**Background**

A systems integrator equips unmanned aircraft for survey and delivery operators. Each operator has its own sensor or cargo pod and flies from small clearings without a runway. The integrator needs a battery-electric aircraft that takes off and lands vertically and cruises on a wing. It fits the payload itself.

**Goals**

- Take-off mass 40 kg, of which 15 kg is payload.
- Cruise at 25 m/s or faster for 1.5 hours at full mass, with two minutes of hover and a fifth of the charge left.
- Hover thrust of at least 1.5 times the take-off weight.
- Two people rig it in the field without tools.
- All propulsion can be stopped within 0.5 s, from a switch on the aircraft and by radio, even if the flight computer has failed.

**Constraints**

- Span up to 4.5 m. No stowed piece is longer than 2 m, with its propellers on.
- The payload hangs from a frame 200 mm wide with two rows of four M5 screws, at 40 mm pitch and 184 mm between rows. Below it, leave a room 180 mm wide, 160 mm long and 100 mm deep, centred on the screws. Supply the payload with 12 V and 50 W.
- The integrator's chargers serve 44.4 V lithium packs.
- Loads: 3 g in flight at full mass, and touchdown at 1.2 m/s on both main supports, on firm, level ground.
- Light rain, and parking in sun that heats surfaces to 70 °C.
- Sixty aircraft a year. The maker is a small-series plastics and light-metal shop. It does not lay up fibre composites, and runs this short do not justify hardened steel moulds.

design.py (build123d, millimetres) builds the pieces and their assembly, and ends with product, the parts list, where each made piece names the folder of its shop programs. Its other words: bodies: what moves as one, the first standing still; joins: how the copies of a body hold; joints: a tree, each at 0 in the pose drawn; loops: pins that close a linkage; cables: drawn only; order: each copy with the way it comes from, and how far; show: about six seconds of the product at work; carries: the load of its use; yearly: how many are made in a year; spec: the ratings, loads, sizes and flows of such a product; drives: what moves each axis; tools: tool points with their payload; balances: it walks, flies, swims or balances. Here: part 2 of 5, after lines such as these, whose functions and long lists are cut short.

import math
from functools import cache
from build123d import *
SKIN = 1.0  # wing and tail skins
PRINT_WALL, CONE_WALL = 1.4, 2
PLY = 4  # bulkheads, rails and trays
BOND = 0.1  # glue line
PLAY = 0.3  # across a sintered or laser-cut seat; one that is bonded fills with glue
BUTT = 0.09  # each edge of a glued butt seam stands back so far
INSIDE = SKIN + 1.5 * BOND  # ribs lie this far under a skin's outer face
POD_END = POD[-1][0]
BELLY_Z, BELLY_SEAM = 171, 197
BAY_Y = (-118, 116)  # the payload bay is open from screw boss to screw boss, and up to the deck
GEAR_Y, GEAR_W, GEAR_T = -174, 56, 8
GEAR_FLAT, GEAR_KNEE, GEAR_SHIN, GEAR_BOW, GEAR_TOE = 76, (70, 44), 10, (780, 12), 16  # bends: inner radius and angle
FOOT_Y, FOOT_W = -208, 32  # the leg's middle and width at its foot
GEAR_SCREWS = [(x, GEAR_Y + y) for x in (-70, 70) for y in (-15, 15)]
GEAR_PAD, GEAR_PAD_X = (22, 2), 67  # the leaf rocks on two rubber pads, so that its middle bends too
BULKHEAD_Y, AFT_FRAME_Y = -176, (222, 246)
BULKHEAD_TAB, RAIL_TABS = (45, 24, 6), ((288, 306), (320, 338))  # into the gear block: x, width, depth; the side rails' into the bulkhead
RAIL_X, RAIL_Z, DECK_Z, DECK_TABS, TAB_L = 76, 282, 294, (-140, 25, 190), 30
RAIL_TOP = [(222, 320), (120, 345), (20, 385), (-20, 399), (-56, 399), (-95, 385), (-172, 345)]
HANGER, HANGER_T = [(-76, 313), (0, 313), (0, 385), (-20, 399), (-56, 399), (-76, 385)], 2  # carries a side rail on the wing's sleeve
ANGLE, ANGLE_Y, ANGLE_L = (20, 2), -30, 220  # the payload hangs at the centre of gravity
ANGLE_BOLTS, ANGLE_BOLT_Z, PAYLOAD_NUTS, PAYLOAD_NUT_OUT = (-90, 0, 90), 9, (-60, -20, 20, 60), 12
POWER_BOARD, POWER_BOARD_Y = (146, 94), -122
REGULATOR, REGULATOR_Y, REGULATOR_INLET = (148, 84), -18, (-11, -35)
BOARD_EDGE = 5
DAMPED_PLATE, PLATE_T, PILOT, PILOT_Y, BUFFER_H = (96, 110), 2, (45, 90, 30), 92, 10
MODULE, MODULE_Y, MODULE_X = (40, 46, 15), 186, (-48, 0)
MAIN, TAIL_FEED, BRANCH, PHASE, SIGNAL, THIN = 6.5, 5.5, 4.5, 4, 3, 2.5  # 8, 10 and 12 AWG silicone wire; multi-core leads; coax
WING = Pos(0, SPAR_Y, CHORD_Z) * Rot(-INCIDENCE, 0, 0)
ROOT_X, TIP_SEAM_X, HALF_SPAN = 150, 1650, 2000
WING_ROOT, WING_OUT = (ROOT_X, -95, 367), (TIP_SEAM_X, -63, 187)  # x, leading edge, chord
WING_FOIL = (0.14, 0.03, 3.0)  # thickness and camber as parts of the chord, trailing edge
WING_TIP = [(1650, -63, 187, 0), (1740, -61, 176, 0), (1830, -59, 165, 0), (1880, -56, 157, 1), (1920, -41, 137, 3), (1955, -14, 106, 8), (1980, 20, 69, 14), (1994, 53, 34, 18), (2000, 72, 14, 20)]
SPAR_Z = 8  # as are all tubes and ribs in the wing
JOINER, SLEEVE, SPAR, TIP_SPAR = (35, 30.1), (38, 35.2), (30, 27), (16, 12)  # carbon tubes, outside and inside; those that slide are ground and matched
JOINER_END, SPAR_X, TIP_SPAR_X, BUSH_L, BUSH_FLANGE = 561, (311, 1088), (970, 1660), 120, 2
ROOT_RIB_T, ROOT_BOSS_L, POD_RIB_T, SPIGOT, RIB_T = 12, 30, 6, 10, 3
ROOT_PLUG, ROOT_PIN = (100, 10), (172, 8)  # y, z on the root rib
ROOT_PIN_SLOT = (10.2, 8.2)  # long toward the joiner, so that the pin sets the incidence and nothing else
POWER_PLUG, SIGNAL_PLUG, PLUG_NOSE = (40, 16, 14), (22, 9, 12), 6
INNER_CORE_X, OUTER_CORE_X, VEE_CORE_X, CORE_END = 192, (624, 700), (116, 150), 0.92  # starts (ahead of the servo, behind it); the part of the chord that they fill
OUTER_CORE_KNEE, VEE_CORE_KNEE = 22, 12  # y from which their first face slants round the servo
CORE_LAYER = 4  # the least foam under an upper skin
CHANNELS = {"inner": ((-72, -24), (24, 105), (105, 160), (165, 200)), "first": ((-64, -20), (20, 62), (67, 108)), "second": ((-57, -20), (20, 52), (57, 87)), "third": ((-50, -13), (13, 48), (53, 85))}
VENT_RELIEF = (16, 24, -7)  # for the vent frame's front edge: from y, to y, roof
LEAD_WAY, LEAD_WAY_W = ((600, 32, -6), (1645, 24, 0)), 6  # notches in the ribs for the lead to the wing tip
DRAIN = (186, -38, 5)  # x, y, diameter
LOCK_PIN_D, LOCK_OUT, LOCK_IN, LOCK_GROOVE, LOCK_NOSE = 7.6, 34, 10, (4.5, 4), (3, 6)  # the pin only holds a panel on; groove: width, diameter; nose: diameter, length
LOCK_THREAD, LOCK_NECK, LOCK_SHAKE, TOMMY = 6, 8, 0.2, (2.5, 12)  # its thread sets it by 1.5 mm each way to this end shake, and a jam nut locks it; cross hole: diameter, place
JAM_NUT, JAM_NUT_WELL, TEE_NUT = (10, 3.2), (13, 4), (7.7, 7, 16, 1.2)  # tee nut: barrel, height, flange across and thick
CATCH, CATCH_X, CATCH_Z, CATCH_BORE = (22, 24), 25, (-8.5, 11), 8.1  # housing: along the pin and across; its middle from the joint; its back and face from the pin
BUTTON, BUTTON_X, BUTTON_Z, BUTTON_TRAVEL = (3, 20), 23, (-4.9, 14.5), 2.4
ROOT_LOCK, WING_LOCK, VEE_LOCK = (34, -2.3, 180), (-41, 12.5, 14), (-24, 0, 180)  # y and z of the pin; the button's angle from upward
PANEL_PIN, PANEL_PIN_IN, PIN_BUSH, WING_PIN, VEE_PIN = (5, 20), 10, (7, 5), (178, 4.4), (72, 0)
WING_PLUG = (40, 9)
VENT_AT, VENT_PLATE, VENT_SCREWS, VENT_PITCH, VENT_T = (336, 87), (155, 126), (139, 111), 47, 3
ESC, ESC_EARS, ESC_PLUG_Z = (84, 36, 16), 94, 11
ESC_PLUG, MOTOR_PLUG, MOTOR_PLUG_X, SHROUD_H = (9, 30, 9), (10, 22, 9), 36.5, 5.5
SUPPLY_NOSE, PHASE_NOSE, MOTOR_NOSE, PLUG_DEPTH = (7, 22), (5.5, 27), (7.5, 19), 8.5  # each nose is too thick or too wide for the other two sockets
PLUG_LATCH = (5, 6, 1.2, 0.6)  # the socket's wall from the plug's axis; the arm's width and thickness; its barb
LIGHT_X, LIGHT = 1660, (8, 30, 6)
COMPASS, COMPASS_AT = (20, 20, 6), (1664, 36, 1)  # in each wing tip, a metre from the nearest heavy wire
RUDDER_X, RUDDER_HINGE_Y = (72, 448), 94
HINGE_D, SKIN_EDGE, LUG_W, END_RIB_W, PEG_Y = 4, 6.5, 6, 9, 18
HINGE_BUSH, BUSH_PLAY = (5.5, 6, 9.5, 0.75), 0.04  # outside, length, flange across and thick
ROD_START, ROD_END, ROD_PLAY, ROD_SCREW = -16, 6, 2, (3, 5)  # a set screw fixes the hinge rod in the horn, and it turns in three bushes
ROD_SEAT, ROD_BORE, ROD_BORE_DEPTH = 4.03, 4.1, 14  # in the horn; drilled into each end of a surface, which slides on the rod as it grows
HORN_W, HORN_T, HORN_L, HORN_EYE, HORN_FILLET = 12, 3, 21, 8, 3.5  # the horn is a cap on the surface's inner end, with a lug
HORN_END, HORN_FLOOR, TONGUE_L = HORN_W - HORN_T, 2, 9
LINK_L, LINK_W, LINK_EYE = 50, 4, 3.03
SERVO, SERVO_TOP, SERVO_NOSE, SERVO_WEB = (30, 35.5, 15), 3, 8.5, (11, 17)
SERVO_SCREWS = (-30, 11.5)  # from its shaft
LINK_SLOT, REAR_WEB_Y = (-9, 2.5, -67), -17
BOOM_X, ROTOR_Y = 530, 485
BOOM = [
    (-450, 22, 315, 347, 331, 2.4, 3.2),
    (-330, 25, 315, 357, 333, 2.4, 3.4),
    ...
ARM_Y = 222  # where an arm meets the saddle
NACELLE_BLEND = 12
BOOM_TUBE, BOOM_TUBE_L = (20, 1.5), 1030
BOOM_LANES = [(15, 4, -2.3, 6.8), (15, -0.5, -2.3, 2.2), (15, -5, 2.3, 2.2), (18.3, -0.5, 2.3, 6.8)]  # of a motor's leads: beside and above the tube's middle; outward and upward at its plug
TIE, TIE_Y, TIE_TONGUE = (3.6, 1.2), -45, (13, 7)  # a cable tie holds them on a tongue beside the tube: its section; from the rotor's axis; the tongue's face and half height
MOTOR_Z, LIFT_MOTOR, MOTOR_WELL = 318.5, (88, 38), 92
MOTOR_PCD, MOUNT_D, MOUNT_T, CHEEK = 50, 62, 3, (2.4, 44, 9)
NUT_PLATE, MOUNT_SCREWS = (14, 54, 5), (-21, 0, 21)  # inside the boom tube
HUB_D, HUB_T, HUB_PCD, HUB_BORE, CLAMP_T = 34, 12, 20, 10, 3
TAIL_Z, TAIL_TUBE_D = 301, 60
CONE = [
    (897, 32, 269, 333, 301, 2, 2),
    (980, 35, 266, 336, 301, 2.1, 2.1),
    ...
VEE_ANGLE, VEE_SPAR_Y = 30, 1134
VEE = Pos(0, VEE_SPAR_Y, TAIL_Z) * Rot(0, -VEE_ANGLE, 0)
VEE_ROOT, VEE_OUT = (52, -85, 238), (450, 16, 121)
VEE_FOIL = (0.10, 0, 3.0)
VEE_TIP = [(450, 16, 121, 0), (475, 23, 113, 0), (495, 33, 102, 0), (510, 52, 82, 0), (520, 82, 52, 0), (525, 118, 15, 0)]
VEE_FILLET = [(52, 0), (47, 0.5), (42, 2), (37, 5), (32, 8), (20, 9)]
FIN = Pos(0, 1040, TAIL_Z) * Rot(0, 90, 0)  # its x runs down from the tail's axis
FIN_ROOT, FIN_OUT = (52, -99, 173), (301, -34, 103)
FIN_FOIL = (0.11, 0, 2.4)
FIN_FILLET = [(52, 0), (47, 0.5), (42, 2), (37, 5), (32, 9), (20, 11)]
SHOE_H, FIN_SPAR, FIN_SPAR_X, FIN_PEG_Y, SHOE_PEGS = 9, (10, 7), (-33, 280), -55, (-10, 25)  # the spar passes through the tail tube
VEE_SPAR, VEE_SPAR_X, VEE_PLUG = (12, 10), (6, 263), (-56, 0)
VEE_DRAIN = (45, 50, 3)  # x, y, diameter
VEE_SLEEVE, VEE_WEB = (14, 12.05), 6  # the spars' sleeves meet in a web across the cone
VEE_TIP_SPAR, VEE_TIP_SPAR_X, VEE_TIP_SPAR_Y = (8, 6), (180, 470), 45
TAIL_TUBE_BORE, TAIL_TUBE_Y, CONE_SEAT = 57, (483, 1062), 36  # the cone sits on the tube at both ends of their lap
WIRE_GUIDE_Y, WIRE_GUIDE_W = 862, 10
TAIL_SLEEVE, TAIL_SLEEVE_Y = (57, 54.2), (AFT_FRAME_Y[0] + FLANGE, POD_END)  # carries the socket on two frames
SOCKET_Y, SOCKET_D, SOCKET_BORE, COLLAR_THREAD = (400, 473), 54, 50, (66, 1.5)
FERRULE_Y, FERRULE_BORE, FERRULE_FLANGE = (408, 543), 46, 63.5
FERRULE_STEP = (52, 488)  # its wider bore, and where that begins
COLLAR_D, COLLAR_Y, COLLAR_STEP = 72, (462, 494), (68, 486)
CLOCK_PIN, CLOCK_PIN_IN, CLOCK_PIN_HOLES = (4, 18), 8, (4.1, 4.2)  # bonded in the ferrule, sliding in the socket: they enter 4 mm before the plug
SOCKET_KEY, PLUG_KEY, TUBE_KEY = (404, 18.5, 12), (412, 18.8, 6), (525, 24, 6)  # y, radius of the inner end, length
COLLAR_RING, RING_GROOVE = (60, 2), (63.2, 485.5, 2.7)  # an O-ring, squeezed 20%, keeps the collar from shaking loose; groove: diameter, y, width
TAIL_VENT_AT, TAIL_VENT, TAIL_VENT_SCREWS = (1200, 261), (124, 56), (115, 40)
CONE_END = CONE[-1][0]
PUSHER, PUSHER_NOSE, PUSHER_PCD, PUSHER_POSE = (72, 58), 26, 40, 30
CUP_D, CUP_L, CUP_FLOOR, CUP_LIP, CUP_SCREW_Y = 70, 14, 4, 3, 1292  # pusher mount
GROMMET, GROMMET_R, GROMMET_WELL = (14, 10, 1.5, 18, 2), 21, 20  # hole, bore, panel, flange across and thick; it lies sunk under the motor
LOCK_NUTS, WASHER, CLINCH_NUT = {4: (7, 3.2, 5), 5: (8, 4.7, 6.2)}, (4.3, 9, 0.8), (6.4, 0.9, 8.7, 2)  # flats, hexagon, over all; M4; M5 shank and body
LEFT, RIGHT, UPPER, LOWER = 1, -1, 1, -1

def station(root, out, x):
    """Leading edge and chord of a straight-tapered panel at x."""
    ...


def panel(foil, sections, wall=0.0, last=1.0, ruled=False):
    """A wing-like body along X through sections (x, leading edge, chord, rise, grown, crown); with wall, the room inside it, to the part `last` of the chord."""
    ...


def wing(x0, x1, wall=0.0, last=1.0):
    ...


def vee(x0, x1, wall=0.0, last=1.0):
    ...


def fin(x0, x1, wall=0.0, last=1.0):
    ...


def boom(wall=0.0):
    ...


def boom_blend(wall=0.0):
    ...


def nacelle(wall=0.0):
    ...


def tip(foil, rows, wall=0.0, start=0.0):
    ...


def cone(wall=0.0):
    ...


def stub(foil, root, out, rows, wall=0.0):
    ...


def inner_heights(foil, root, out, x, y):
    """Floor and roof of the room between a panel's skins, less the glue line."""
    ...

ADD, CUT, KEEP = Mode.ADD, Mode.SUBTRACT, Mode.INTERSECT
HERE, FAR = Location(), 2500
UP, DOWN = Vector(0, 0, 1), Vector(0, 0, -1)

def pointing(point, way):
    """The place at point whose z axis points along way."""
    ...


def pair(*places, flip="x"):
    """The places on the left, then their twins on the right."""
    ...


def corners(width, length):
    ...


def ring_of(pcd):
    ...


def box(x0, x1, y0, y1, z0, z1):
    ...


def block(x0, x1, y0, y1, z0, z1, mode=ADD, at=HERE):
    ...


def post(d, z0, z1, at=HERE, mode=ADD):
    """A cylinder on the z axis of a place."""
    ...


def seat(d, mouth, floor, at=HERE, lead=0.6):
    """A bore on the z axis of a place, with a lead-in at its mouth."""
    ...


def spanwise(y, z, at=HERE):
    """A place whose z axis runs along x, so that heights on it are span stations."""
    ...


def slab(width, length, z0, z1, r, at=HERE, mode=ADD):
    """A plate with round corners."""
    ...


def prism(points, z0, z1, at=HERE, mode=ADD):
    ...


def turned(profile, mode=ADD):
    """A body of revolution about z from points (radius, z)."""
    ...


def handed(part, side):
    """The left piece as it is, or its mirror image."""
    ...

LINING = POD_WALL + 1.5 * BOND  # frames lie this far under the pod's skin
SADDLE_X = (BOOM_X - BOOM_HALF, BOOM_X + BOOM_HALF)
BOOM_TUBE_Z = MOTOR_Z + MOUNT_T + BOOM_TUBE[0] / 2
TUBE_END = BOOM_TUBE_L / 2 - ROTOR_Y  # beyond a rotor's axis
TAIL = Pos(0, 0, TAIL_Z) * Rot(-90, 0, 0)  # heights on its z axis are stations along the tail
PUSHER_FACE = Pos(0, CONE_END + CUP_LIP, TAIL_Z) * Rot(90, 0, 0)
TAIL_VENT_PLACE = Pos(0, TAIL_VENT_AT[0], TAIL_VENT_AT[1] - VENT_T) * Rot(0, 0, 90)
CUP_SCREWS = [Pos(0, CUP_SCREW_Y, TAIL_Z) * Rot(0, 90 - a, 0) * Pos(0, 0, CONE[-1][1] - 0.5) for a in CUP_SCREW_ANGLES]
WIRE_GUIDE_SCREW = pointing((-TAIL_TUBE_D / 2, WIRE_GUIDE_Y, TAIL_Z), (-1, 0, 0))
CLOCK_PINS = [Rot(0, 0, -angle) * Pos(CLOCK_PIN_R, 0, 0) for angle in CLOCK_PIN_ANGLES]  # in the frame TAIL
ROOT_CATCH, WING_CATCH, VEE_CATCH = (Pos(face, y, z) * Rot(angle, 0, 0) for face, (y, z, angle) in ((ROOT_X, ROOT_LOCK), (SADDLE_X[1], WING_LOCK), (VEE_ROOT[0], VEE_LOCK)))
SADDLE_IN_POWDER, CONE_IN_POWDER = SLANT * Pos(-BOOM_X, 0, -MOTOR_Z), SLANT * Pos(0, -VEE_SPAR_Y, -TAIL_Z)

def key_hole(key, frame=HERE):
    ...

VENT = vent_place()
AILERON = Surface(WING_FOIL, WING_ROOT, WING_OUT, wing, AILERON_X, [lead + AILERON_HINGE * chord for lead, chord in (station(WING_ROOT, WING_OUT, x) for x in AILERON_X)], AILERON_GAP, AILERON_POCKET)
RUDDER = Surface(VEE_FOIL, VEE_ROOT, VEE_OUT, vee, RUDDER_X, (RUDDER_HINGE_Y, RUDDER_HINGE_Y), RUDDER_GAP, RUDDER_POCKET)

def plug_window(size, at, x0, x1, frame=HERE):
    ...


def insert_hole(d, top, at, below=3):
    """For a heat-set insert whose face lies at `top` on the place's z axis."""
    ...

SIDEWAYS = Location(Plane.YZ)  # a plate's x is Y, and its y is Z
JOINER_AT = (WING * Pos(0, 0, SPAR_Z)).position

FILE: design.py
def make_side_rail():
    with BuildPart() as rail:
        prism([(BULKHEAD_Y + PLY, RAIL_Z), (AFT_FRAME_Y[0], RAIL_Z), *RAIL_TOP], 0, PLY)
        block(*BAY_Y, RAIL_Z, DECK_Z, 0, PLY, CUT)
        for z0, z1 in RAIL_TABS:
            block(BULKHEAD_Y, BULKHEAD_Y + PLY, z0, z1, 0, PLY)
        post(SLEEVE[0] + PLAY, 0, PLY, Pos(JOINER_AT.Y, JOINER_AT.Z, 0), CUT)
        for y in DECK_TABS:
            with Locations((y, DECK_Z + PLY / 2, 0)):
                Box(TAB_L + PLAY, PLY + PLAY, 3 * PLY, mode=CUT)
        for y in ANGLE_BOLTS:
            post(4.5, 0, PLY, Pos(ANGLE_Y + y, DECK_Z + ANGLE_BOLT_Z, 0), CUT)
        slab(70, 34, 0, PLY, 12, Pos(-115, 328, 0), CUT)
        slab(70, 34, 0, PLY, 12, Pos(40, 331, 0), CUT)
    return rail.part


def make_hanger():
    with BuildPart() as hanger:
        prism(HANGER, 0, HANGER_T)
        post(SLEEVE[0] + PLAY, 0, HANGER_T, Pos(JOINER_AT.Y, JOINER_AT.Z, 0), CUT)
        post(22, 0, HANGER_T, Pos(JOINER_AT.Y, 334, 0), CUT)
    return hanger.part


def board_holes(size):
    return corners(size[0] - 2 * BOARD_EDGE, size[1] - 2 * BOARD_EDGE)


SPACERS = [(x, y + at) for size, at in ((POWER_BOARD, POWER_BOARD_Y), (REGULATOR, REGULATOR_Y)) for x, y in board_holes(size)]
BUFFERS = corners(DAMPED_PLATE[0] - 16, DAMPED_PLATE[1] - 16)
PILOT_SCREWS = corners(PILOT[0] - 12, PILOT[1] - 12)
MODULE_SCREWS = [(x, MODULE_Y + y) for x in MODULE_X for y in (-16, 16)]


def make_deck():
    with BuildPart() as deck:
        block(-RAIL_X, RAIL_X, BULKHEAD_Y + PLY, AFT_FRAME_Y[0], 0, PLY)
        for y in DECK_TABS:
            block(-RAIL_X - PLY, RAIL_X + PLY, y - TAB_L / 2, y + TAB_L / 2, 0, PLY)
        for x, y in [*SPACERS, *((x, y + PILOT_Y) for x, y in BUFFERS), *MODULE_SCREWS]:
            post(3.4, 0, PLY, Pos(x, y, 0), CUT)
        for y, length in ((POWER_BOARD_Y, 50), (REGULATOR_Y, 40), (PILOT_Y, 100)):
            slab(56, length, 0, PLY, 10, Pos(0, y, 0), CUT)
    return deck.part


def make_damped_plate():
    with BuildPart() as plate:
        slab(*DAMPED_PLATE, 0, PLATE_T, 8)
        for x, y in [*BUFFERS, *PILOT_SCREWS]:
            post(3.4, 0, PLATE_T, Pos(x, y, 0), CUT)
        slab(20, 60, 0, PLATE_T, 6, mode=CUT)
    return plate.part


def make_payload_rail():
    """An aluminium angle along x with its corner on the axis; the payload is screwed from below into M5 clinch nuts."""
    leg, wall = ANGLE
    with BuildPart() as rail:
        prism([(0, 0), (leg, 0), (leg, wall), (wall, wall), (wall, leg), (0, leg)], -ANGLE_L / 2, ANGLE_L / 2, SIDEWAYS)
        for x in ANGLE_BOLTS:
            post(4.5, -1, wall + 1, pointing((x, 0, wall + ANGLE_BOLT_Z), (0, 1, 0)), CUT)
        for x in PAYLOAD_NUTS:
            post(CLINCH_NUT[0], 0, wall, Pos(x, PAYLOAD_NUT_OUT, 0), CUT)
    return rail.part


def make_pod_rib():
    inside = ROOT_X - LINING
    outline = wing(inside, inside + 1, 2 * LINING, 0.86).faces().sort_by(Axis.X)[0]
    with BuildPart() as rib:
        extrude(SIDEWAYS.inverse() * Pos(-inside, 0, 0) * outline, POD_RIB_T, dir=UP)
        for d, at in ((SLEEVE[0] + PLAY, (0, SPAR_Z)), (TEE_NUT[0] + PLAY, ROOT_LOCK[:2]), (16, (-55, 6))):
            post(d, 0, POD_RIB_T, Pos(*at, 0), CUT)
        slab(*ROOT_PIN_SLOT, 0, POD_RIB_T, 3, Pos(*ROOT_PIN, 0), CUT)
        slab(POWER_PLUG[0] + PLAY, POWER_PLUG[1] + PLAY, 0, POD_RIB_T, 2, Pos(*ROOT_PLUG, 0), CUT)
    return rib.part


# The landing gear


def leg_places():
    """Along the left leg's underside, x running on: the knee's start, middle and end, the bow's, and the toe."""
    def round_by(place, radius, angle):
        return place * Pos(0, 0, -radius) * Rot(0, angle, 0) * Pos(0, 0, radius)
    knee = [round_by(Pos(GEAR_FLAT, 0, 0), GEAR_KNEE[0], GEAR_KNEE[1] * k / 2) for k in range(3)]
    bow = [round_by(knee[2] * Pos(GEAR_SHIN, 0, 0), GEAR_BOW[0], GEAR_BOW[1] * k / 2) for k in range(3)]
    return [*knee, *bow, bow[2] * Pos(GEAR_TOE, 0, 0)]


LEG = leg_places()
GEAR = Pos(0, GEAR_Y, BELLY_Z)
FOOT = Pos(0, FOOT_Y, BELLY_Z) * Pos(LEG[-1].position)


def make_landing_gear():
    low, high = ([(place * Pos(0, -70, z)).position for place in LEG] for z in (0, GEAR_T))
    middle = [Vector(0, -70, z) for z in (0, GEAR_T)]
    edges = [Edge.make_line(*middle), Edge.make_line(low[-1], high[-1])]
    for start, p in zip(middle, (low, high)):
        edges += [Edge.make_line(start, p[0]), Edge.make_three_point_arc(*p[:3]), Edge.make_line(p[2], p[3]), Edge.make_three_point_arc(*p[3:6]), Edge.make_line(p[5], p[6])]
    shin = LEG[4]
    knee_at, ankle_at = ((shin.inverse() * LEG[k] * Pos(0, 0, GEAR_T / 2)).position.X for k in (2, 5))
    front, rear = FOOT_Y - GEAR_Y - FOOT_W / 2, FOOT_Y - GEAR_Y + FOOT_W / 2
    with BuildPart() as gear:
        extrude(Face(Wire(edges)), 140, dir=(0, 1, 0))
        prism([(-300, -GEAR_W / 2), (knee_at, -GEAR_W / 2), (ankle_at, front), (200, front), (200, rear), (ankle_at, rear), (knee_at, GEAR_W / 2), (-300, GEAR_W / 2)], -200, 20, shin, KEEP)
        mirror(about=Plane.YZ)
        for x, y in GEAR_SCREWS:
            post(5.5, 0, GEAR_T, Pos(x, y - GEAR_Y, 0), CUT)
    return gear.part


def make_gear_pad():
    with BuildPart() as pad:
        slab(GEAR_PAD[0], GEAR_W, 0, GEAR_PAD[1], 2)
        for x, y in GEAR_SCREWS[2:]:
            post(5.5, 0, GEAR_PAD[1], Pos(x - GEAR_PAD_X, y - GEAR_Y, 0), CUT)
    return pad.part


def make_foot():
    ground = -FOOT.position.Z
    with BuildPart() as foot:
        slab(26, FOOT_W + 14, ground, ground + 16, 11, Pos(1, 0, 0))
        fillet(foot.edges().group_by(Axis.Z)[0], 5)
        fillet(foot.edges().group_by(Axis.Z)[-1], 2)
        block(-30, 0, -(FOOT_W + PLAY) / 2, (FOOT_W + PLAY) / 2, -PLAY / 2, GEAR_T + PLAY / 2, CUT, Rot(0, GEAR_KNEE[1] + GEAR_BOW[1], 0))
    return foot.part


# The wing


def skin(body, x0, x1, face):
    add(body(x0, x1))
    add(body(x0 - 1, x1 + 1, SKIN), mode=CUT)
    split(bisect_by=Plane.XY.offset(face * BUTT), keep=Keep.TOP if face == UPPER else Keep.BOTTOM)


def surface_cutout(surface, face, beyond=0):
    """The opening for a control surface; the lower skin has a slot for its horn and link."""
    block(surface.opening[0] - beyond, surface.opening[1] + beyond, -SKIN_EDGE, 200, -50, 50, CUT, surface.hinge)
    if face == LOWER:
        block(LINK_SLOT[0], LINK_SLOT[1], LINK_SLOT[2], 0, -50, 0, CUT, surface.hinge)


def catch_window(catch, whole=True):
    """Sizes, corner radius and place of the opening in a skin for a latch's face, or for its button alone."""
    spot = (catch * Pos(CATCH_X if whole else BUTTON_X, 0, CATCH_Z[1])).position
    return (*(size + 1 for size in (CATCH if whole else BUTTON)), 3.5 if whole else 1.6, Pos(spot.X, spot.Y, 0))


def skin_window(window, face):
    width, length, r, place = window
    slab(width, length, *sorted((-face, 40 * face)), r, place, CUT)


def make_inner_skin(side, face):
    with BuildPart() as panel_skin:
        skin(wing, ROOT_X + 0.3, SADDLE_X[0] - 0.2, face)
        if face == LOWER:
            slab(VENT_PLATE[0] + 1, VENT_PLATE[1] + 1, -30, 1, 6.5, Pos(*VENT_AT, 0), CUT)
            skin_window(catch_window(ROOT_CATCH, whole=False), face)
            post(DRAIN[2], -30, 1, Pos(*DRAIN[:2], 0), CUT)
    return handed(panel_skin.part, side)


def make_outer_skin(side, face):
    with BuildPart() as panel_skin:
        skin(wing, SADDLE_X[1] + 0.3, TIP_SEAM_X - BUTT, face)
        surface_cutout(AILERON, face)
        if face == UPPER:
            skin_window(catch_window(WING_CATCH), face)
    return handed(panel_skin.part, side)


def make_vee_skin(side, face):
    with BuildPart() as panel_skin:
        skin(vee, VEE_ROOT[0] + 0.3, VEE_OUT[0] - BUTT, face)
        surface_cutout(RUDDER, face, beyond=30)
        if face == LOWER:
            skin_window(catch_window(VEE_CATCH), face)
    return handed(panel_skin.part, side)


def catch_boss(catch):
    """Round a latch's housing, and back to the rib."""
    slab(CATCH[0] + 4, CATCH[1] + 4, -CATCH_Z[1] - 3, CATCH_Z[1] + 3, 4, catch * Pos(CATCH_X, 0, 0))
    post(CATCH_BORE + 6, 0, CATCH_X, spanwise(0, 0, catch))


def catch_pocket(catch, through=False):
    slab(CATCH[0] + PLAY, CATCH[1] + PLAY, -20 if through else CATCH_Z[0], 20, 3, catch * Pos(CATCH_X, 0, 0), CUT)
    post(JAM_NUT_WELL[0], 0, JAM_NUT_WELL[1], spanwise(0, 0, catch), CUT)
    seat(CATCH_BORE + 1.4, JAM_NUT_WELL[1], CATCH_X, spanwise(0, 0, catch), 1)


def make_root_rib(side):
    x0, x1 = ROOT_X, ROOT_X + ROOT_RIB_T
    with BuildPart() as rib:
        block(x0, x1, -FAR, FAR, -50, 50)
        add(wing(x0 + 6, x1 + 1, 3.6, 0.72), mode=CUT)
        for d, at, end in ((SLEEVE[0] + 8, (0, SPAR_Z), x0 + ROOT_BOSS_L), (14, ROOT_PIN, x0 + 23)):
            post(d, x0, end, spanwise(*at))
        catch_boss(ROOT_CATCH)
        slab(POWER_PLUG[1] + 5, POWER_PLUG[0] + 5, x0, x1, 3, spanwise(*ROOT_PLUG))
        add(wing(x0 - 1, INNER_CORE_X, INSIDE, 0.9), mode=KEEP)
        seat(SLEEVE[0] + PLAY, x0, INNER_CORE_X, spanwise(0, SPAR_Z))
        catch_pocket(ROOT_CATCH)
        seat(8 + PLAY, x0, x0 + 20, spanwise(*ROOT_PIN))
        plug_window(POWER_PLUG, ROOT_PLUG, x0, x1)
    return handed(rib.part, side)


def make_vent_frame(side):
    with BuildPart() as frame:
        slab(VENT_PLATE[0] + 16, VENT_PLATE[1] + 14, -2, VENT_T + 2, 8, VENT)
        for x, y in corners(*VENT_SCREWS):
            post(10, 0, VENT_T + 7, VENT * Pos(x, y, 0))
        add(wing(ROOT_X, SADDLE_X[0], INSIDE, 0.9), mode=KEEP)
        slab(VENT_PLATE[0] + 1, VENT_PLATE[1] + 1, -5, VENT_T, 6.5, VENT, CUT)
        slab(116, 96, 0, 20, 5, VENT, CUT)
        for x, y in corners(*VENT_SCREWS):
            post(4, 0, 20, VENT * Pos(x, y, 0), CUT)
    return handed(frame.part, side)


def vent_plate(size, screws, rows):
    with BuildPart() as plate:
        slab(*size, 0, VENT_T, 6)
        for x, y in corners(*screws):
            post(3.4, 0, VENT_T, Pos(x, y, 0), CUT)
        for y in rows:
            slab(ESC[0] + 1, ESC[1] + 1, 0, VENT_T, 1, Pos(0, y, 0), CUT)
            for x in (-ESC_EARS / 2, ESC_EARS / 2):
                post(3, 0, VENT_T, Pos(x, y, 0), CUT)
    return plate.part


VENT_ROWS = (-VENT_PITCH / 2, VENT_PITCH / 2)


def make_wing_vent_plate():
    return vent_plate(VENT_PLATE, VENT_SCREWS, VENT_ROWS)


def make_tail_vent_plate():
    return vent_plate(TAIL_VENT, TAIL_VENT_SCREWS, (0,))


def web(x0, x1, heights):
    """A tapered plywood strip that stands between two skins."""
    with BuildPart() as strip:
        prism([(x0, heights(x0)[0]), (x1, heights(x1)[0]), (x1, heights(x1)[1]), (x0, heights(x0)[1])], -RIB_T / 2, RIB_T / 2)
    return strip.part


def make_aileron_web(outer):
    middle = AILERON.length / 2
    return web(*((middle + LUG_W / 2, AILERON.opening[1]) if outer else (SERVO_WEB[1], middle - LUG_W / 2)), AILERON.room)


def make_vee_web(outer):
    middle = RUDDER.length / 2
    return web(*((middle + LUG_W / 2, VEE_OUT[0] - SPIGOT - RUDDER_X[0]) if outer else (SERVO_WEB[1], middle - LUG_W / 2)), RUDDER.room)


def lead_way():
    """The place, level with the notches' roofs, from which its x runs to the wing tip."""
    start, end = map(Vector, LEAD_WAY)
    along = (end - start).normalized()
    return Location(Plane(start, x_dir=along, z_dir=(UP - along * along.Z).normalized()))


class Core:
    """The foam between two ribs: its panel, its plan (from the root's nose round by the trailing edge), and its bores along the span (diameter, y, z, from, to)."""

    def __init__(self, panel_body, plan, bores, channels=(), reliefs=()):
        self.plan, self.bores, self.span = plan, bores, (min(x for x, _ in plan), max(x for x, _ in plan))
        roof = lambda ys: math.floor(min(inner_heights(WING_FOIL, WING_ROOT, WING_OUT, x, y)[1] for x in self.span for y in ys) - CORE_LAYER)
        steps = [ys for y0, y1 in channels for ys in ((y0, (y0 + y1) // 2), ((y0 + y1) // 2, y1))]
        self.channels = [*((*ys, roof(ys)) for ys in steps), *reliefs]
        self.body = cache(lambda: panel_body(self.span[0] - 15, self.span[1] + 15, INSIDE, CORE_END + 0.03))


def filled_to(x):
    lead, chord = station(WING_ROOT, WING_OUT, x)
    return x, lead + CORE_END * chord


def bay_end(surface, d, nose):
    """A core's end against a rib that is square to the hinge: behind, at the web, and in front."""
    return [surface.spot(d, REAR_WEB_Y - BOND), surface.spot(d, nose)]


def first_bay(surface, starts, knee, nose):
    """From the servo rib to the hinge rib, slanting round the servo and its lead."""
    return [(starts[0], surface.spot(0, nose)[1]), (starts[0], knee), surface.spot(starts[1] - surface.hinge.position.X, REAR_WEB_Y - BOND), *bay_end(surface, (surface.length - LUG_W) / 2 - BOND, nose)]


def second_bay(surface, end, nose):
    return [*bay_end(surface, (surface.length + LUG_W) / 2 + BOND, nose)[::-1], *bay_end(surface, end - BOND, nose)]


LAST_RIB_D, TIP_SPIGOT_X = AILERON.opening[1] + END_RIB_W + BOND, TIP_SEAM_X - SPIGOT - BOND
MAIN_BORE, TIP_BORE = ((size[0] + PLAY, 0, SPAR_Z) for size in (SPAR, TIP_SPAR))
VEE_BORE, VEE_TIP_BORE = (VEE_SPAR[0] + PLAY, 0, 0), (VEE_TIP_SPAR[0] + PLAY, VEE_TIP_SPAR_Y, 0)
CORES = {
    "inner": Core(wing, [(INNER_CORE_X, -100), filled_to(INNER_CORE_X), filled_to(SADDLE_X[0] - SPIGOT - BOND), (SADDLE_X[0] - SPIGOT - BOND, -100)], [(SLEEVE[0] + PLAY, 0, SPAR_Z, 0, FAR)],
                  CHANNELS["inner"], [VENT_RELIEF]),
    "first": Core(wing, first_bay(AILERON, OUTER_CORE_X, OUTER_CORE_KNEE, -250), [(*MAIN_BORE, 0, FAR)], CHANNELS["first"]),
    "second": Core(wing, second_bay(AILERON, AILERON.opening[1], -220), [(*MAIN_BORE, 0, SPAR_X[1] + BUSH_FLANGE), (*TIP_BORE, 0, FAR)], CHANNELS["second"]),
    "third": Core(wing, [AILERON.spot(LAST_RIB_D, -190), AILERON.spot(LAST_RIB_D, 32), filled_to(TIP_SPIGOT_X), (TIP_SPIGOT_X, -70)], [(*TIP_BORE, 0, FAR)], CHANNELS["third"]),
    "inner tail": Core(vee, first_bay(RUDDER, VEE_CORE_X, VEE_CORE_KNEE, -175), [(*VEE_BORE, 0, FAR), (*VEE_TIP_BORE, VEE_TIP_SPAR_X[0], FAR)]),
    "outer tail": Core(vee, second_bay(RUDDER, VEE_OUT[0] - SPIGOT - RUDDER_X[0], -130), [(*VEE_TIP_BORE, 0, FAR)]),
}


def make_core(name, side=LEFT):
    """Bonded to both skins, which it keeps from buckling, and across their seam at the nose."""
    sizes = CORES[name]
    with BuildPart() as core:
        add(sizes.body())
        prism(sizes.plan, -50, 50, mode=KEEP)
        for d, y, z, x0, x1 in sizes.bores:
            post(d, x0, x1, spanwise(y, z), CUT)
            for x, way in ((x0, -90), (x1, 90)):
                if 0 < x < FAR:
                    with Locations(Pos(x, y, z) * Rot(0, way, 0)):
                        Cone(d / 2, 0, 0.3 * d, align=(Align.CENTER, Align.CENTER, Align.MIN), mode=CUT)
        for y0, y1, roof in sizes.channels:
            block(0, FAR, y0, y1, -50, roof, CUT)
    return handed(core.part, side)


def bush_seat(place, depth):
    seat(HINGE_BUSH[0], 0, -depth, place, 0.4)


def servo_rib(surface, x0, spar_d, spar_at, catch, plug, pin):
    """The root rib of a detachable panel, with the servo's bay, the latch's pocket, the incidence pin and the first hinge bearing."""
    h, (web0, web1) = surface.hinge, SERVO_WEB
    shaft, half = -LINK_L, SERVO[2] / 2 + 0.2
    with BuildPart() as rib:
        block(x0, x0 + 6, -FAR, FAR, -50, 50)
        block(-30, web1, shaft - 38, REAR_WEB_Y + 4, -50, 50, at=h)
        block(-30, surface.opening[0], REAR_WEB_Y, 10, -50, 50, at=h)
        post(spar_d + 6, x0, x0 + 30, spanwise(*spar_at))
        post(PANEL_PIN[0] + 6, x0, x0 + PANEL_PIN_IN + 1.5, spanwise(*pin))
        catch_boss(catch)
        add(surface.body(x0, x0 + 60, INSIDE, 0.9), mode=KEEP)
        block(LINK_SLOT[0], web0, shaft - 35, shaft + 17, -50, 50, CUT, h)
        block(-8, web0, shaft + 20, REAR_WEB_Y + 5, -50, 50, CUT, h)
        block(-40, 0, shaft - 34, shaft + 15.5, -half, half, CUT, h)
        block(0, web1 + 1, shaft + SERVO_NOSE - SERVO[1] - 0.2, shaft + SERVO_NOSE + 0.2, -half, half, CUT, h)
        for y in SERVO_SCREWS:
            post(1.8, web0, web1 + 1, spanwise(shaft + y, 0, h), CUT)
        bush_seat(surface.bushes()[0], 30)
        seat(spar_d + PLAY, x0, x0 + 31, spanwise(*spar_at))
        seat(PANEL_PIN[0] + PLAY, x0, x0 + PANEL_PIN_IN, spanwise(*pin), 0.4)
        catch_pocket(catch, through=surface is RUDDER)
        plug_window(SIGNAL_PLUG, plug, x0, x0 + 7)
    return rib.part


def make_wing_servo_rib(side):
    return handed(servo_rib(AILERON, SADDLE_X[1], SPAR[0], (0, SPAR_Z), WING_CATCH, WING_PLUG, WING_PIN), side)


def make_vee_servo_rib():
    """Its tail is the fixed trailing edge beside the ruddervator."""
    with BuildPart() as rib:
        add(vee(VEE_ROOT[0], RUDDER_X[0] + RUDDER.opening[0]))
        block(0, FAR, -FAR, RUDDER_HINGE_Y - SKIN_EDGE + 0.3, -50, 50, CUT)
        bush_seat(RUDDER.bushes()[0], 30)
        add(servo_rib(RUDDER, VEE_ROOT[0], VEE_SPAR[0], (0, 0), VEE_CATCH, VEE_PLUG, VEE_PIN))
    return rib.part


def hinge_rib(surface, d0, spar_d, spar_at, lug):
    """Square to the hinge, d0 along it: with a lug that reaches into the surface's nose, or whole beside its end."""
    h, d1 = surface.hinge, d0 + (LUG_W if lug else END_RIB_W)
    x = (h * Pos(d0, 0, 0)).position.X
    lead, chord = station(surface.root, surface.out, x)
    _, _, flange, thick = HINGE_BUSH
    with BuildPart() as rib:
        block(d0, d1, -300, REAR_WEB_Y + RIB_T + 1 if lug else 100, -50, 50, at=h)
        add(surface.body(x - 40, x + 40, INSIDE, 0.9), mode=KEEP)
        if lug:
            block(d0 + thick, d1, REAR_WEB_Y, 0, -4, 4, at=h)
            post(flange, d0 + thick, d1, spanwise(0, 0, h))
            bush_seat(surface.bushes()[1], LUG_W)
        else:
            bush_seat(surface.bushes()[2], surface.rod_floor - d0)
        post(spar_d + PLAY, x - 40, x + 40, spanwise(*spar_at), CUT)
        if surface is RUDDER:
            post(VEE_TIP_BORE[0], x - 40, x + 40, spanwise(*VEE_TIP_BORE[1:]), CUT)
        else:
            slab(0.04 * chord, 0.16 * chord, x - 40, x + 40, 3, spanwise(lead + 0.54 * chord, surface.foil[1] * chord), CUT)
            block(0, FAR, -LEAD_WAY_W / 2, LEAD_WAY_W / 2, -30, 0, CUT, lead_way())
            post(10, x - 40, x + 40, spanwise(lead + 0.13 * chord, 4), CUT)
    return rib.part

def make_aileron_mid_rib(side):
    return handed(hinge_rib(AILERON, (AILERON.length - LUG_W) / 2, SPAR[0], (0, SPAR_Z), True), side)


def make_aileron_end_rib(side):
    return handed(hinge_rib(AILERON, AILERON.opening[1], TIP_SPAR[0], (0, SPAR_Z), False), side)


def make_vee_mid_rib():
    return hinge_rib(RUDDER, (RUDDER.length - LUG_W) / 2, VEE_SPAR[0], (0, 0), True)


def make_spar_bush():
    """Its flange stops on the main spar's end, and its floor stops the tip spar."""
    out, bore, land, neck = (SPAR[1] - PLAY) / 2, (TIP_SPAR[0] + PLAY) / 2, 20, BUSH_L - BUSH_FLANGE
    with BuildPart() as bush:
        turned([(bore, 0), (TIP_SPAR[1] / 2, 0), (TIP_SPAR[1] / 2, -2), (out - 0.6, -2), (out, -1.4), (out, land), (bore + 2, land + 4), (bore + 2, BUSH_L - land - 4), (out, BUSH_L - land), (out, neck),
                (SPAR[0] / 2 - 0.2, neck), (SPAR[0] / 2 - 0.2, BUSH_L), (bore + 0.6, BUSH_L), (bore, BUSH_L - 0.6)])
    return bush.part


def light_place():
    lead, chord = station(WING_ROOT, WING_OUT, LIGHT_X)
    return Pos(LIGHT_X, lead + 22, -8.3) * Rot(-6, 0, 0)


def make_wing_tip(side):
    x0, x1 = TIP_SEAM_X - SPIGOT, TIP_SEAM_X + 4
    with BuildPart() as wing_tip:
        add([tip(WING_FOIL, WING_TIP), wing(x0, TIP_SEAM_X, INSIDE, 0.9)])
        add(tip(WING_FOIL, WING_TIP, 1.2, 2), mode=CUT)
        add(wing(x0 - 1, x1, 3.1, 0.75), mode=CUT)
        block(x0, TIP_SPAR_X[1] + 2, -11, 11, -5.5, 17)
        x, y, z = COMPASS_AT
        add(box(x - 8, x + 8, y - 8, y + 8, -20, z) & wing(TIP_SEAM_X + 1, x + 20, 0.6, 0.9))
        add(light_place() * box(-5.5, 5.5, -16.5, 16.5, -5, LIGHT[2] + 1.5) & wing(TIP_SEAM_X + 1, LIGHT_X + 10, 0.6, 0.9))
        seat(TIP_SPAR[0] + PLAY, x0, TIP_SPAR_X[1], spanwise(0, SPAR_Z))
        slab(LIGHT[0] + PLAY, LIGHT[1] + PLAY, -5, LIGHT[2], 3, light_place(), CUT)
        post(4, 0, LIGHT[2] + 2, light_place(), CUT)
    return handed(wing_tip.part, side)


def make_vee_tip():
    x0 = VEE_OUT[0]
    with BuildPart() as vee_tip:
        add([tip(VEE_FOIL, VEE_TIP), vee(x0 - SPIGOT, x0, INSIDE, 0.52)])
        seat(VEE_TIP_BORE[0], x0 - SPIGOT, VEE_TIP_SPAR_X[1], spanwise(*VEE_TIP_BORE[1:]), 0.4)
        slab(6, 15, x0 - SPIGOT, x0 + 32, 2.5, spanwise(62, 0), CUT)
        bush_seat(RUDDER.bushes()[2], RUDDER.rod_floor - RUDDER.opening[1])
    return vee_tip.part


def control_surface(surface, d0, d1):
    """The part of a surface from d0 to d1 along its hinge: hollow, with a notch for the middle lug and funnels that lead the rod in. It starts with a tongue for the horn, or a peg for its other half."""
    middle, notch, axis = surface.length / 2, LUG_W / 2 + PLAY, spanwise(0, 0)
    bore = lambda d: ROD_BORE if min(d - d0, d1 - d) < ROD_BORE_DEPTH else HINGE_D + PLAY
    with BuildPart() as flap:
        loft([surface.section(d0), surface.section(d1)], ruled=True)
        for a, b in ((HORN_END + 3, middle - 10), (middle + 10, surface.length - 8)):
            if d0 < a < d1:
                loft([surface.section(a, 1.2), surface.section(b, 1.2)], ruled=True, mode=CUT)
                start, end = (middle + notch, d1) if a > middle else (d0, middle)
                seat(bore(b), b, end, axis, 1.5)
                seat(bore(a), start, a, axis)
        block(middle - notch, middle + notch, -20, 6.5, -20, 20, CUT)
        if d0 == HORN_END:
            extrude(surface.tongue(d0 - TONGUE_L, PLAY / 2), TONGUE_L, dir=(1, 0, 0))
            extrude(surface.tongue(d0 - TONGUE_L, PLAY / 2 + 1.2), TONGUE_L + 4, dir=(1, 0, 0), mode=CUT)
        else:
            post(3, d0 - 3, d0, spanwise(PEG_Y, 0))
        post(3 + PLAY if d1 == middle else 4, d1 - 11, d1, spanwise(PEG_Y, 0), CUT)
    return flap.part


def make_aileron(side, outer):
    middle = AILERON.length / 2
    return handed(control_surface(AILERON, *((middle, AILERON.length) if outer else (HORN_END, middle))), side)


def make_ruddervator():
    return control_surface(RUDDER, HORN_END, RUDDER.length)


ROD_SCREW_AT = Pos(HORN_END / 2, 0, HINGE_D / 2 + ROD_SCREW[1])  # in a hinge's frame


def make_horn(surface, side):
    """Its x is the hinge frame's y, and its z runs along the hinge."""
    flat, nose, eye = SIDEWAYS.inverse(), surface.sections[0][0], HORN_EYE / 2
    section = flat * Pos(-HORN_W, 0, 0) * surface.section(HORN_END)
    with BuildPart() as horn:
        with BuildSketch(Plane.XY.offset(-HORN_T)) as outline:
            add(Pos(0, 0, HORN_T) * section)
            Polygon((-eye, 0), (-eye, -HORN_L), (eye, -HORN_L), (nose + 9, 0), align=None)
            with Locations((0, -HORN_L)):
                Circle(eye)
            fillet(outline.vertices().filter_by(lambda v: 3 - HORN_L < v.Y < -nose / 2 and v.X < 2 * nose), HORN_FILLET)
        extrude(amount=HORN_T)
        extrude(section, HORN_W, dir=UP)
        extrude(flat * surface.tongue(HORN_FLOOR - HORN_T), HORN_W, dir=UP, mode=CUT)
        post(ROD_SEAT, -HORN_T, HORN_END, mode=CUT)
        post(2.5, -HORN_T, 0, Pos(0, -HORN_L, 0), CUT)
        post(ROD_SCREW[0], -ROD_SCREW_AT.position.Z, nose, flat * ROD_SCREW_AT, CUT)
    return handed(horn.part, side)


GROOVE_END = BUTTON_X + BUTTON[0] / 2 + LOCK_SHAKE


def make_lock_pin():
    """z = 0 lies in the joint's face. Its nose pushes the latch's slide aside, and a tommy bar turns it until the groove's flank stands just beyond the slide."""
    r, thread, (width, root), (tip_d, nose) = LOCK_PIN_D / 2, LOCK_THREAD / 2, LOCK_GROOVE, LOCK_NOSE
    with BuildPart() as pin:
        turned([(0, -LOCK_IN), (thread - 0.6, -LOCK_IN), (thread, 0.6 - LOCK_IN), (thread, LOCK_NECK), (r, LOCK_NECK), (r, GROOVE_END - width), (root / 2, GROOVE_END - width), (root / 2, GROOVE_END),
                (r, GROOVE_END), (r, LOCK_OUT - nose), (tip_d / 2, LOCK_OUT), (0, LOCK_OUT)])
        post(TOMMY[0], -r, r, spanwise(0, TOMMY[1]), CUT)
    return pin.part


# The booms


PANEL_PIN_OUT = PANEL_PIN[1] - PANEL_PIN_IN


def joint_bosses(face, lock, pin, frame):
    """Behind the face that a detachable panel meets: for the lock pin's insert and the incidence pin's bush."""
    post(2 * (LOCK_THREAD + 1), face - LOCK_IN - 4, face, spanwise(*lock[:2], frame))
    post(PIN_BUSH[0] + 5, face - PANEL_PIN_OUT - 3, face, spanwise(*pin, frame))


def joint_bores(face, lock, pin, plug, frame):
    insert_hole(LOCK_THREAD, face, spanwise(*lock[:2], frame), below=4)
    seat(PIN_BUSH[0] + PLAY, face, face - PIN_BUSH[1], spanwise(*pin, frame), 0.4)
    post(PANEL_PIN[0] + 1, face - PANEL_PIN_OUT - 1, face, spanwise(*pin, frame), CUT)
    plug_window(SIGNAL_PLUG, plug, face - SIGNAL_PLUG[2] - 9, face + 1, frame)


def tube_way(y0, y1, at=HERE):
    half = (BOOM_TUBE[0] + PLAY) / 2
    block(-half, half, y0, y1, BOOM_TUBE_Z - half, BOOM_TUBE_Z + half, CUT, at)


def former(y0, y1, at=HERE):
    """A wall across the boom, with a window for wires on each side of the tube."""
    add(at * Pos(-BOOM_X, 0, 0) * boom(PRINT_WALL / 2) & at * box(-50, 50, y0, y1, 0, 500))
    for x in (-17.5, 17.5):
        block(x - 5, x + 5, y0 - 1, y1 + 1, BOOM_TUBE_Z - 8, BOOM_TUBE_Z + 10, CUT, at)


@cache
def make_boom_saddle(side=LEFT):
    if side == RIGHT:
        return handed(make_boom_saddle(), side)
    (x0, x1), here, spar = SADDLE_X, Pos(BOOM_X, 0, 0), spanwise(0, SPAR_Z, WING)
    with BuildPart() as saddle:
        add([boom(), boom_blend(), WING * wing(x0 - SPIGOT, x0 + 1, INSIDE, 0.9)])
        add(boom(PRINT_WALL), mode=CUT)
        add(boom_blend(PRINT_WALL), mode=CUT)
        block(0, FAR, -ARM_Y, ARM_Y, 0, FAR, KEEP)
        for y in (-ARM_Y, ARM_Y - 6):
            former(y, y + 6, here)
        post(SLEEVE[0] + 3.4, x0 + 2, x1 - 2, spar)
        block(-12.5, 12.5, JOINER_AT.Y - 25, JOINER_AT.Y + 25, BOOM[3][2] + 0.8, JOINER_AT.Z - 12, at=here)
        joint_bosses(x1, WING_LOCK, WING_PIN, WING)
        seat(SLEEVE[0] + PLAY, x0 - SPIGOT, JOINER_END + PLAY, spar)
        seat(SPAR[0] + PLAY, x1, JOINER_END, spar, 1)
        tube_way(-FAR, FAR, here)
        joint_bores(x1, WING_LOCK, WING_PIN, WING_PLUG, WING)
        slab(18, 100, x0 - SPIGOT - 1, x0 + 7, 6, spanwise(85, 8, WING), CUT)
        slab(16, 30, x0 - SPIGOT - 1, x0 + 7, 6, spanwise(-48, 5, WING), CUT)
    with BuildPart() as slanted:
        add(SADDLE_IN_POWDER * saddle.part)
    return slanted.part


def make_boom_arm():
    """Drawn about its rotor's axis, y pointing away from the wing."""
    back, start, (tongue, high) = Pos(0, -ROTOR_Y, 0), ARM_Y - ROTOR_Y, TIE_TONGUE
    with BuildPart() as arm:
        add(back * Pos(-BOOM_X, 0, 0) * boom())
        add(nacelle())
        fillet(arm.edges(Select.NEW), NACELLE_BLEND)
        block(-100, 100, start, FAR, 0, FAR, KEEP)
        add(back * Pos(-BOOM_X, 0, 0) * boom(PRINT_WALL), mode=CUT)
        add(nacelle(PRINT_WALL), mode=CUT)
        former(ARM_Y, ARM_Y + 6, back)
        add(nacelle(PRINT_WALL / 2) & box(-tongue, tongue, -58, -52, 0, 500))
        block(-tongue, tongue, -52, TIE_Y + TIE[0], BOOM_TUBE_Z - high, BOOM_TUBE_Z + high)
        add(nacelle(PRINT_WALL / 2) & Solid.make_cylinder(MOTOR_WELL / 2 + PRINT_WALL, MOTOR_Z - 2))
        post(MOTOR_WELL, 0, MOTOR_Z, mode=CUT)
        tube_way(start - 1, 0)
        add(nacelle(PRINT_WALL / 2) & box(-8, 8, TUBE_END + PLAY, TUBE_END + 3, BOOM_TUBE_Z + 4, 500))
        for x, y in ring_of(MOTOR_PCD):
            post(8, MOTOR_Z, MOTOR_Z + 50, Pos(x, y, 0), CUT)
    return arm.part


def make_motor_mount():
    thick, length, high = CHEEK
    with BuildPart() as mount:
        post(MOUNT_D, 0, MOUNT_T)
        for side in (LEFT, RIGHT):
            with Locations((side * (BOOM_TUBE[0] / 2 + BOND + thick / 2), 0, MOUNT_T + high / 2)):
                Box(thick, length, high)
        for x, y in ring_of(MOTOR_PCD):
            post(4.5, 0, MOUNT_T, Pos(x, y, 0), CUT)
        with Locations(*(Pos(0, y, 0) * Rot(180, 0, 0) for y in MOUNT_SCREWS)):
            CounterSinkHole(3.4 / 2, 6.8 / 2, MOUNT_T, 90)
    return mount.part


def make_nut_plate():
    with BuildPart() as plate:
        slab(*NUT_PLATE[:2], 0, NUT_PLATE[2], 3)
        for y in MOUNT_SCREWS:
            post(3, 0, NUT_PLATE[2], Pos(0, y, 0), CUT)
    return plate.part


def make_propeller_clamp():
    with BuildPart() as clamp:
        post(HUB_D - 4, 0, CLAMP_T)
        for x, y in ring_of(HUB_PCD):
            post(3.4, 0, CLAMP_T, Pos(x, y, 0), CUT)
        post(6, 0, CLAMP_T, mode=CUT)
    return clamp.part


# The tail

CLOCK_PIN_DEPTH = CLOCK_PIN[1] - CLOCK_PIN_IN + 0.5


def make_tail_socket():
    (y0, y1), r, bore, thread = SOCKET_Y, SOCKET_D / 2, SOCKET_BORE / 2, COLLAR_THREAD[0] / 2
    with BuildPart() as socket:
        turned([(bore, y0), (r - 0.5, y0), (r, y0 + 0.5), (r, POD_END), (thread - 1, POD_END), (thread, POD_END + 1), (thread, y1 - 1), (thread - 1, y1), (bore + 0.5, y1), (bore, y1 - 0.5)])
        for place in CLOCK_PINS:
            post(CLOCK_PIN_HOLES[1], y1 - CLOCK_PIN_DEPTH, y1, place, CUT)
        key_hole(SOCKET_KEY)
    return socket.part


def make_tail_ferrule():
    (y0, y1), face, back, (wide, step) = FERRULE_Y, SOCKET_Y[1], TAIL_TUBE_Y[0], FERRULE_STEP
    bore, spigot, flange, plug = FERRULE_BORE / 2, SOCKET_BORE / 2 - 0.04, FERRULE_FLANGE / 2, TAIL_TUBE_BORE / 2 - BOND
    with BuildPart() as ferrule:
        turned([(bore, y0), (spigot - 1, y0), (spigot, y0 + 1), (spigot, face), (flange, face), (flange, back), (plug, back), (plug, y1 - 0.7), (plug - 0.7, y1), (wide / 2, y1), (wide / 2, step), (bore, step)])
        for place in CLOCK_PINS:
            post(CLOCK_PIN_HOLES[0], face, face + CLOCK_PIN_IN, place, CUT)
        for key in (PLUG_KEY, TUBE_KEY):
            key_hole(key)
    return ferrule.part


def make_tail_collar():
    """Knurled; its lip draws the ferrule's flange onto the socket."""
    (y0, y1), lip, (neck, step) = COLLAR_Y, TAIL_TUBE_Y[0], COLLAR_STEP
    r, thread, bore = COLLAR_D / 2, COLLAR_THREAD[0] / 2, TAIL_TUBE_D / 2 + 0.25
    with BuildPart() as collar:
        turned([(thread, y0), (r - 0.5, y0), (r, y0 + 0.5), (r, step - 0.5), (r - 0.5, step), (neck / 2, step), (bore + 2, y1), (bore, y1), (bore, lip), (thread, lip)])
        post(RING_GROOVE[0], RING_GROOVE[1], sum(RING_GROOVE[1:]), mode=CUT)
    return collar.part


def make_tail_cone():
    root, (vent_y, vent_z), fin_root = VEE_ROOT[0], TAIL_VENT_AT, FIN_ROOT[0]
    sides = pair(VEE, flip="z")
    with BuildPart() as body:
        add([cone(), FIN * stub(FIN_FOIL, FIN_ROOT, FIN_OUT, FIN_FILLET), *(frame * stub(VEE_FOIL, VEE_ROOT, VEE_OUT, VEE_FILLET) for frame in sides)])
        add(cone(CONE_WALL), mode=CUT)
        for frame in sides:
            add(frame * stub(VEE_FOIL, VEE_ROOT, VEE_OUT, VEE_FILLET, PRINT_WALL), mode=CUT)
        post(VEE_SLEEVE[0] + 5, 0, root, spanwise(0, 0, VEE))
        block(0, FAR, 0, FAR, 0, FAR, KEEP)
        add(cone(PRINT_WALL / 2) & box(0, 50, VEE_SPAR_Y - VEE_WEB / 2, VEE_SPAR_Y + VEE_WEB / 2, TAIL_Z - 10, FAR))
        joint_bosses(root, VEE_LOCK, VEE_PIN, VEE)
        seat(VEE_SLEEVE[0] + PLAY, root, VEE_SPAR_X[0] - 0.5, spanwise(0, 0, VEE))
        joint_bores(root, VEE_LOCK, VEE_PIN, VEE_PLUG, VEE)
        post(VEE_DRAIN[2], -16, 0, VEE * Pos(*VEE_DRAIN[:2], 0), CUT)
        mirror(about=Plane.YZ)
        for y0, y1 in ((CONE[0][0], CONE[0][0] + CONE_SEAT), (TAIL_TUBE_Y[1] - CONE_SEAT, TAIL_TUBE_Y[1] + 2)):
            add(cone(PRINT_WALL / 2) & box(-50, 50, y0, y1, 0, FAR))
        seat(TAIL_TUBE_D + PLAY, CONE[0][0], TAIL_TUBE_Y[1], TAIL)
        post(TAIL_TUBE_BORE - 2, TAIL_TUBE_Y[1] - 1, TAIL_TUBE_Y[1] + 3, TAIL, CUT)
        add(cone(PRINT_WALL / 2) & box(-50, 50, CONE_END - CUP_L, CONE_END, 0, FAR))
        seat(CUP_D + PLAY, CONE_END, CONE_END - CUP_L - 1, TAIL)
        for place in CUP_SCREWS:
            post(3.4, -6, 2, place, CUT)
            post(7, 0, 4, place, CUT)
        seat(FIN_SPAR[0] + PLAY, fin_root, FIN_SPAR_X[0], spanwise(0, 0, FIN))
        seat(5 + PLAY, fin_root, fin_root - 7, spanwise(FIN_PEG_Y, 0, FIN))
        slab(TAIL_VENT[0] + 2, TAIL_VENT[1] + 2, VENT_T, VENT_T + 7, 6, TAIL_VENT_PLACE)
        slab(ESC_EARS + 10, ESC[1] + 8, 0, 20, 2, TAIL_VENT_PLACE, CUT)
        for x, y in corners(*TAIL_VENT_SCREWS):
            post(4, 0, VENT_T + 8, TAIL_VENT_PLACE * Pos(x, y, 0), CUT)
    with BuildPart() as slanted:
        add(CONE_IN_POWDER * body.part)
    return slanted.part


def make_wire_guide():
    """Keeps the heavy wires off the tail tube's wall; drawn in the frame TAIL."""
    y0, y1 = (WIRE_GUIDE_Y + end * WIRE_GUIDE_W / 2 for end in (-1, 1))
    with BuildPart() as guide:
        post(TAIL_TUBE_BORE - PLAY, y0, y1)
        chamfer(guide.edges().filter_by(GeomType.CIRCLE), 0.6)
        slab(36, 42, y0, y1, 14, mode=CUT)
        insert_hole(3, (TAIL_TUBE_BORE - PLAY - TAIL_TUBE_D) / 2, TAIL.inverse() * WIRE_GUIDE_SCREW)
    return guide.part


def make_ventral_fin():
    x0, x1 = FIN_ROOT[0], FIN_OUT[0] - SHOE_H
    with BuildPart() as blade:
        add(fin(x0, x1))
        add(fin(x0 + 3, x1 - 8, INSIDE, 0.85), mode=CUT)
        add(fin(x0 + 1, x1, INSIDE / 2, 0.85) & box(x0 + 2, x1 - 2, -6.5, 6.5, -20, 20))
        seat(FIN_SPAR[0] + PLAY, x0, FIN_SPAR_X[1], spanwise(0, 0))
        post(5, x0 - 6, x0 + 1, spanwise(FIN_PEG_Y, 0))
        for y in (-28, 24):
            post(6, x0 - 1, x0 + 4, spanwise(y, 0), CUT)
        for y in SHOE_PEGS:
            seat(4 + PLAY, x1, x1 - 7, spanwise(y, 0), 0.4)
    return blade.part


def make_fin_shoe():
    x0, x1 = FIN_OUT[0] - SHOE_H, FIN_OUT[0]
    (lead, chord) = station(FIN_ROOT, FIN_OUT, x0)
    with BuildPart() as shoe:
        add(panel(FIN_FOIL, [(x0, lead, chord, 0, 0.8), (x1 - 3, lead, chord, 0, 0.8), (x1, lead + 5, chord - 7, 0, 0)], ruled=True))
        for y in SHOE_PEGS:
            post(4, x0 - 6, x0, spanwise(y, 0))
    return shoe.part


def make_pusher_mount():
    """A cup in the cone's end; z = 0 is the motor's face, and z points into the cone."""
    r, rim, top = CUP_D / 2, CONE[-1][1], CUP_LIP + CUP_L
    with BuildPart() as cup:
        turned([(6, 0), (rim - 0.5, 0), (rim, 0.5), (rim, CUP_LIP), (r, CUP_LIP), (r, top - 0.5), (r - 0.5, top), (r - 4, top), (r - 4, CUP_FLOOR), (6, CUP_FLOOR)])
        for x, y in ring_of(PUSHER_PCD):
            post(4.5, 0, CUP_FLOOR, Pos(x, y, 0), CUT)
        post(GROMMET[0], 0, CUP_FLOOR, Pos(0, -GROMMET_R, 0), CUT)
        post(GROMMET_WELL, 0, CUP_FLOOR - GROMMET[2], Pos(0, -GROMMET_R, 0), CUT)
        for place in CUP_SCREWS:
            post(3, -8, 0, PUSHER_FACE.inverse() * place, CUT)
    return cup.part


# Bought parts


def make_tube(size, length):
    with BuildPart() as tube:
        post(size[0], 0, length)
        post(size[1], 0, length, mode=CUT)
    return tube.part


def make_sliding_tube(size, length):
    """With a lead-in at both ends, inside and outside."""
    with BuildPart() as tube:
        add(make_tube(size, length))
        chamfer(tube.edges().filter_by(GeomType.CIRCLE), (size[0] - size[1]) / 6)
    return tube.part


def make_tail_sleeve():
    with BuildPart() as sleeve:
        post(TAIL_SLEEVE[0], *TAIL_SLEEVE_Y)
        post(TAIL_SLEEVE[1], *TAIL_SLEEVE_Y, mode=CUT)
        key_hole(SOCKET_KEY)
    return sleeve.part


def make_tail_tube():
    with BuildPart() as tube:
        post(TAIL_TUBE_D, *TAIL_TUBE_Y)
        post(TAIL_TUBE_BORE, *TAIL_TUBE_Y, mode=CUT)
        key_hole(TUBE_KEY)
        post(FIN_SPAR[0] + BOND, -40, 40, TAIL.inverse() * spanwise(0, 0, FIN), CUT)
        post(3.4, -5, 1, TAIL.inverse() * WIRE_GUIDE_SCREW, CUT)
    return tube.part


def make_boom_tube():
    side, wall = BOOM_TUBE
    with BuildPart() as tube:
        slab(side, side, -BOOM_TUBE_L / 2, BOOM_TUBE_L / 2, 1)
        slab(side - 2 * wall, side - 2 * wall, -BOOM_TUBE_L / 2, BOOM_TUBE_L / 2, 0.5, mode=CUT)
        for z in (end * ROTOR_Y + y for end in (-1, 1) for y in MOUNT_SCREWS):
            post(3.4, 0, side, Pos(0, 0, z) * Rot(90, 0, 0), CUT)
    return tube.part


def make_pin(d, length):
    with BuildPart() as pin:
        post(d, 0, length)
        chamfer(pin.edges().filter_by(GeomType.CIRCLE), d / 10)
    return pin.part


MOTOR_SOCKET = Pos(MOTOR_PLUG_X, 0, SHROUD_H)
SUPPLY_SOCKET, PHASE_SOCKET = (Rot(0, 0, turn) * Pos(-ESC[0] / 2, 0, ESC_PLUG_Z) * Rot(0, -90, 0) for turn in (0, 180))


def plug_nose(size, at=HERE, mode=ADD):
    """Keyed by one corner."""
    play = 0.05 * (mode == CUT)
    x, y = (across / 2 + play for across in size)
    prism([(-x, -y), (x, -y), (x, y - 2), (x - 2, y), (-x, y)], -PLUG_DEPTH - 4 * play, 0, at, mode)


def plug_socket(nose, at):
    """With a ramp on its wall, behind which the plug's latch hooks."""
    wall, width, _, barb = PLUG_LATCH
    prism([(wall, -0.5), (wall + barb + 0.1, -2.2), (wall + barb + 0.1, -3), (wall, -3)], -width / 2, width / 2, at * Rot(90, 0, 0))
    plug_nose(nose, at, CUT)


def make_drive_plug(size, nose):
    wall, width, thick, barb = PLUG_LATCH
    tip_x, inner, root = wall + 0.1, wall + barb + 0.3, size[2]
    with BuildPart() as plug:
        slab(*size[:2], 0, root, 1.5)
        plug_nose(nose)
        prism([(0, root), (inner + thick, root), (inner + thick, -5.3), (inner, -5.3), (tip_x, -3.9), (tip_x, -3.1), (inner, -3.1), (inner, root - 2), (0, root - 2)], -width / 2, width / 2, Rot(90, 0, 0))
    return plug.part


def make_cable_tie():
    """Drawn tight round the boom tube, the arm's two tongues and the motor's leads; z runs along the tube."""
    (width, thick), half, (tongue, high) = TIE, BOOM_TUBE[0] / 2, TIE_TONGUE
    (beside, top, *_), _, (_, low, *_), (out, level, *_) = BOOM_LANES
    lead_r = PHASE / 2 - 0.3
    with BuildPart() as tie:
        with BuildSketch() as strap:
            bundle = Polygon((tongue, high), (half, half), (-half, half), (-beside - lead_r, top + lead_r), (-out - lead_r, level), (-beside - lead_r, low - lead_r),
                             (-half, -half), (half, -half), (tongue, -high), align=None)
            offset(amount=thick)
            add(bundle, mode=CUT)
        extrude(strap.sketch, width / 2, both=True)
        slab(4.6, 6.4, -3.1, 3.1, 1, Pos(tongue + 2.3, 0, 0))
    return tie.part
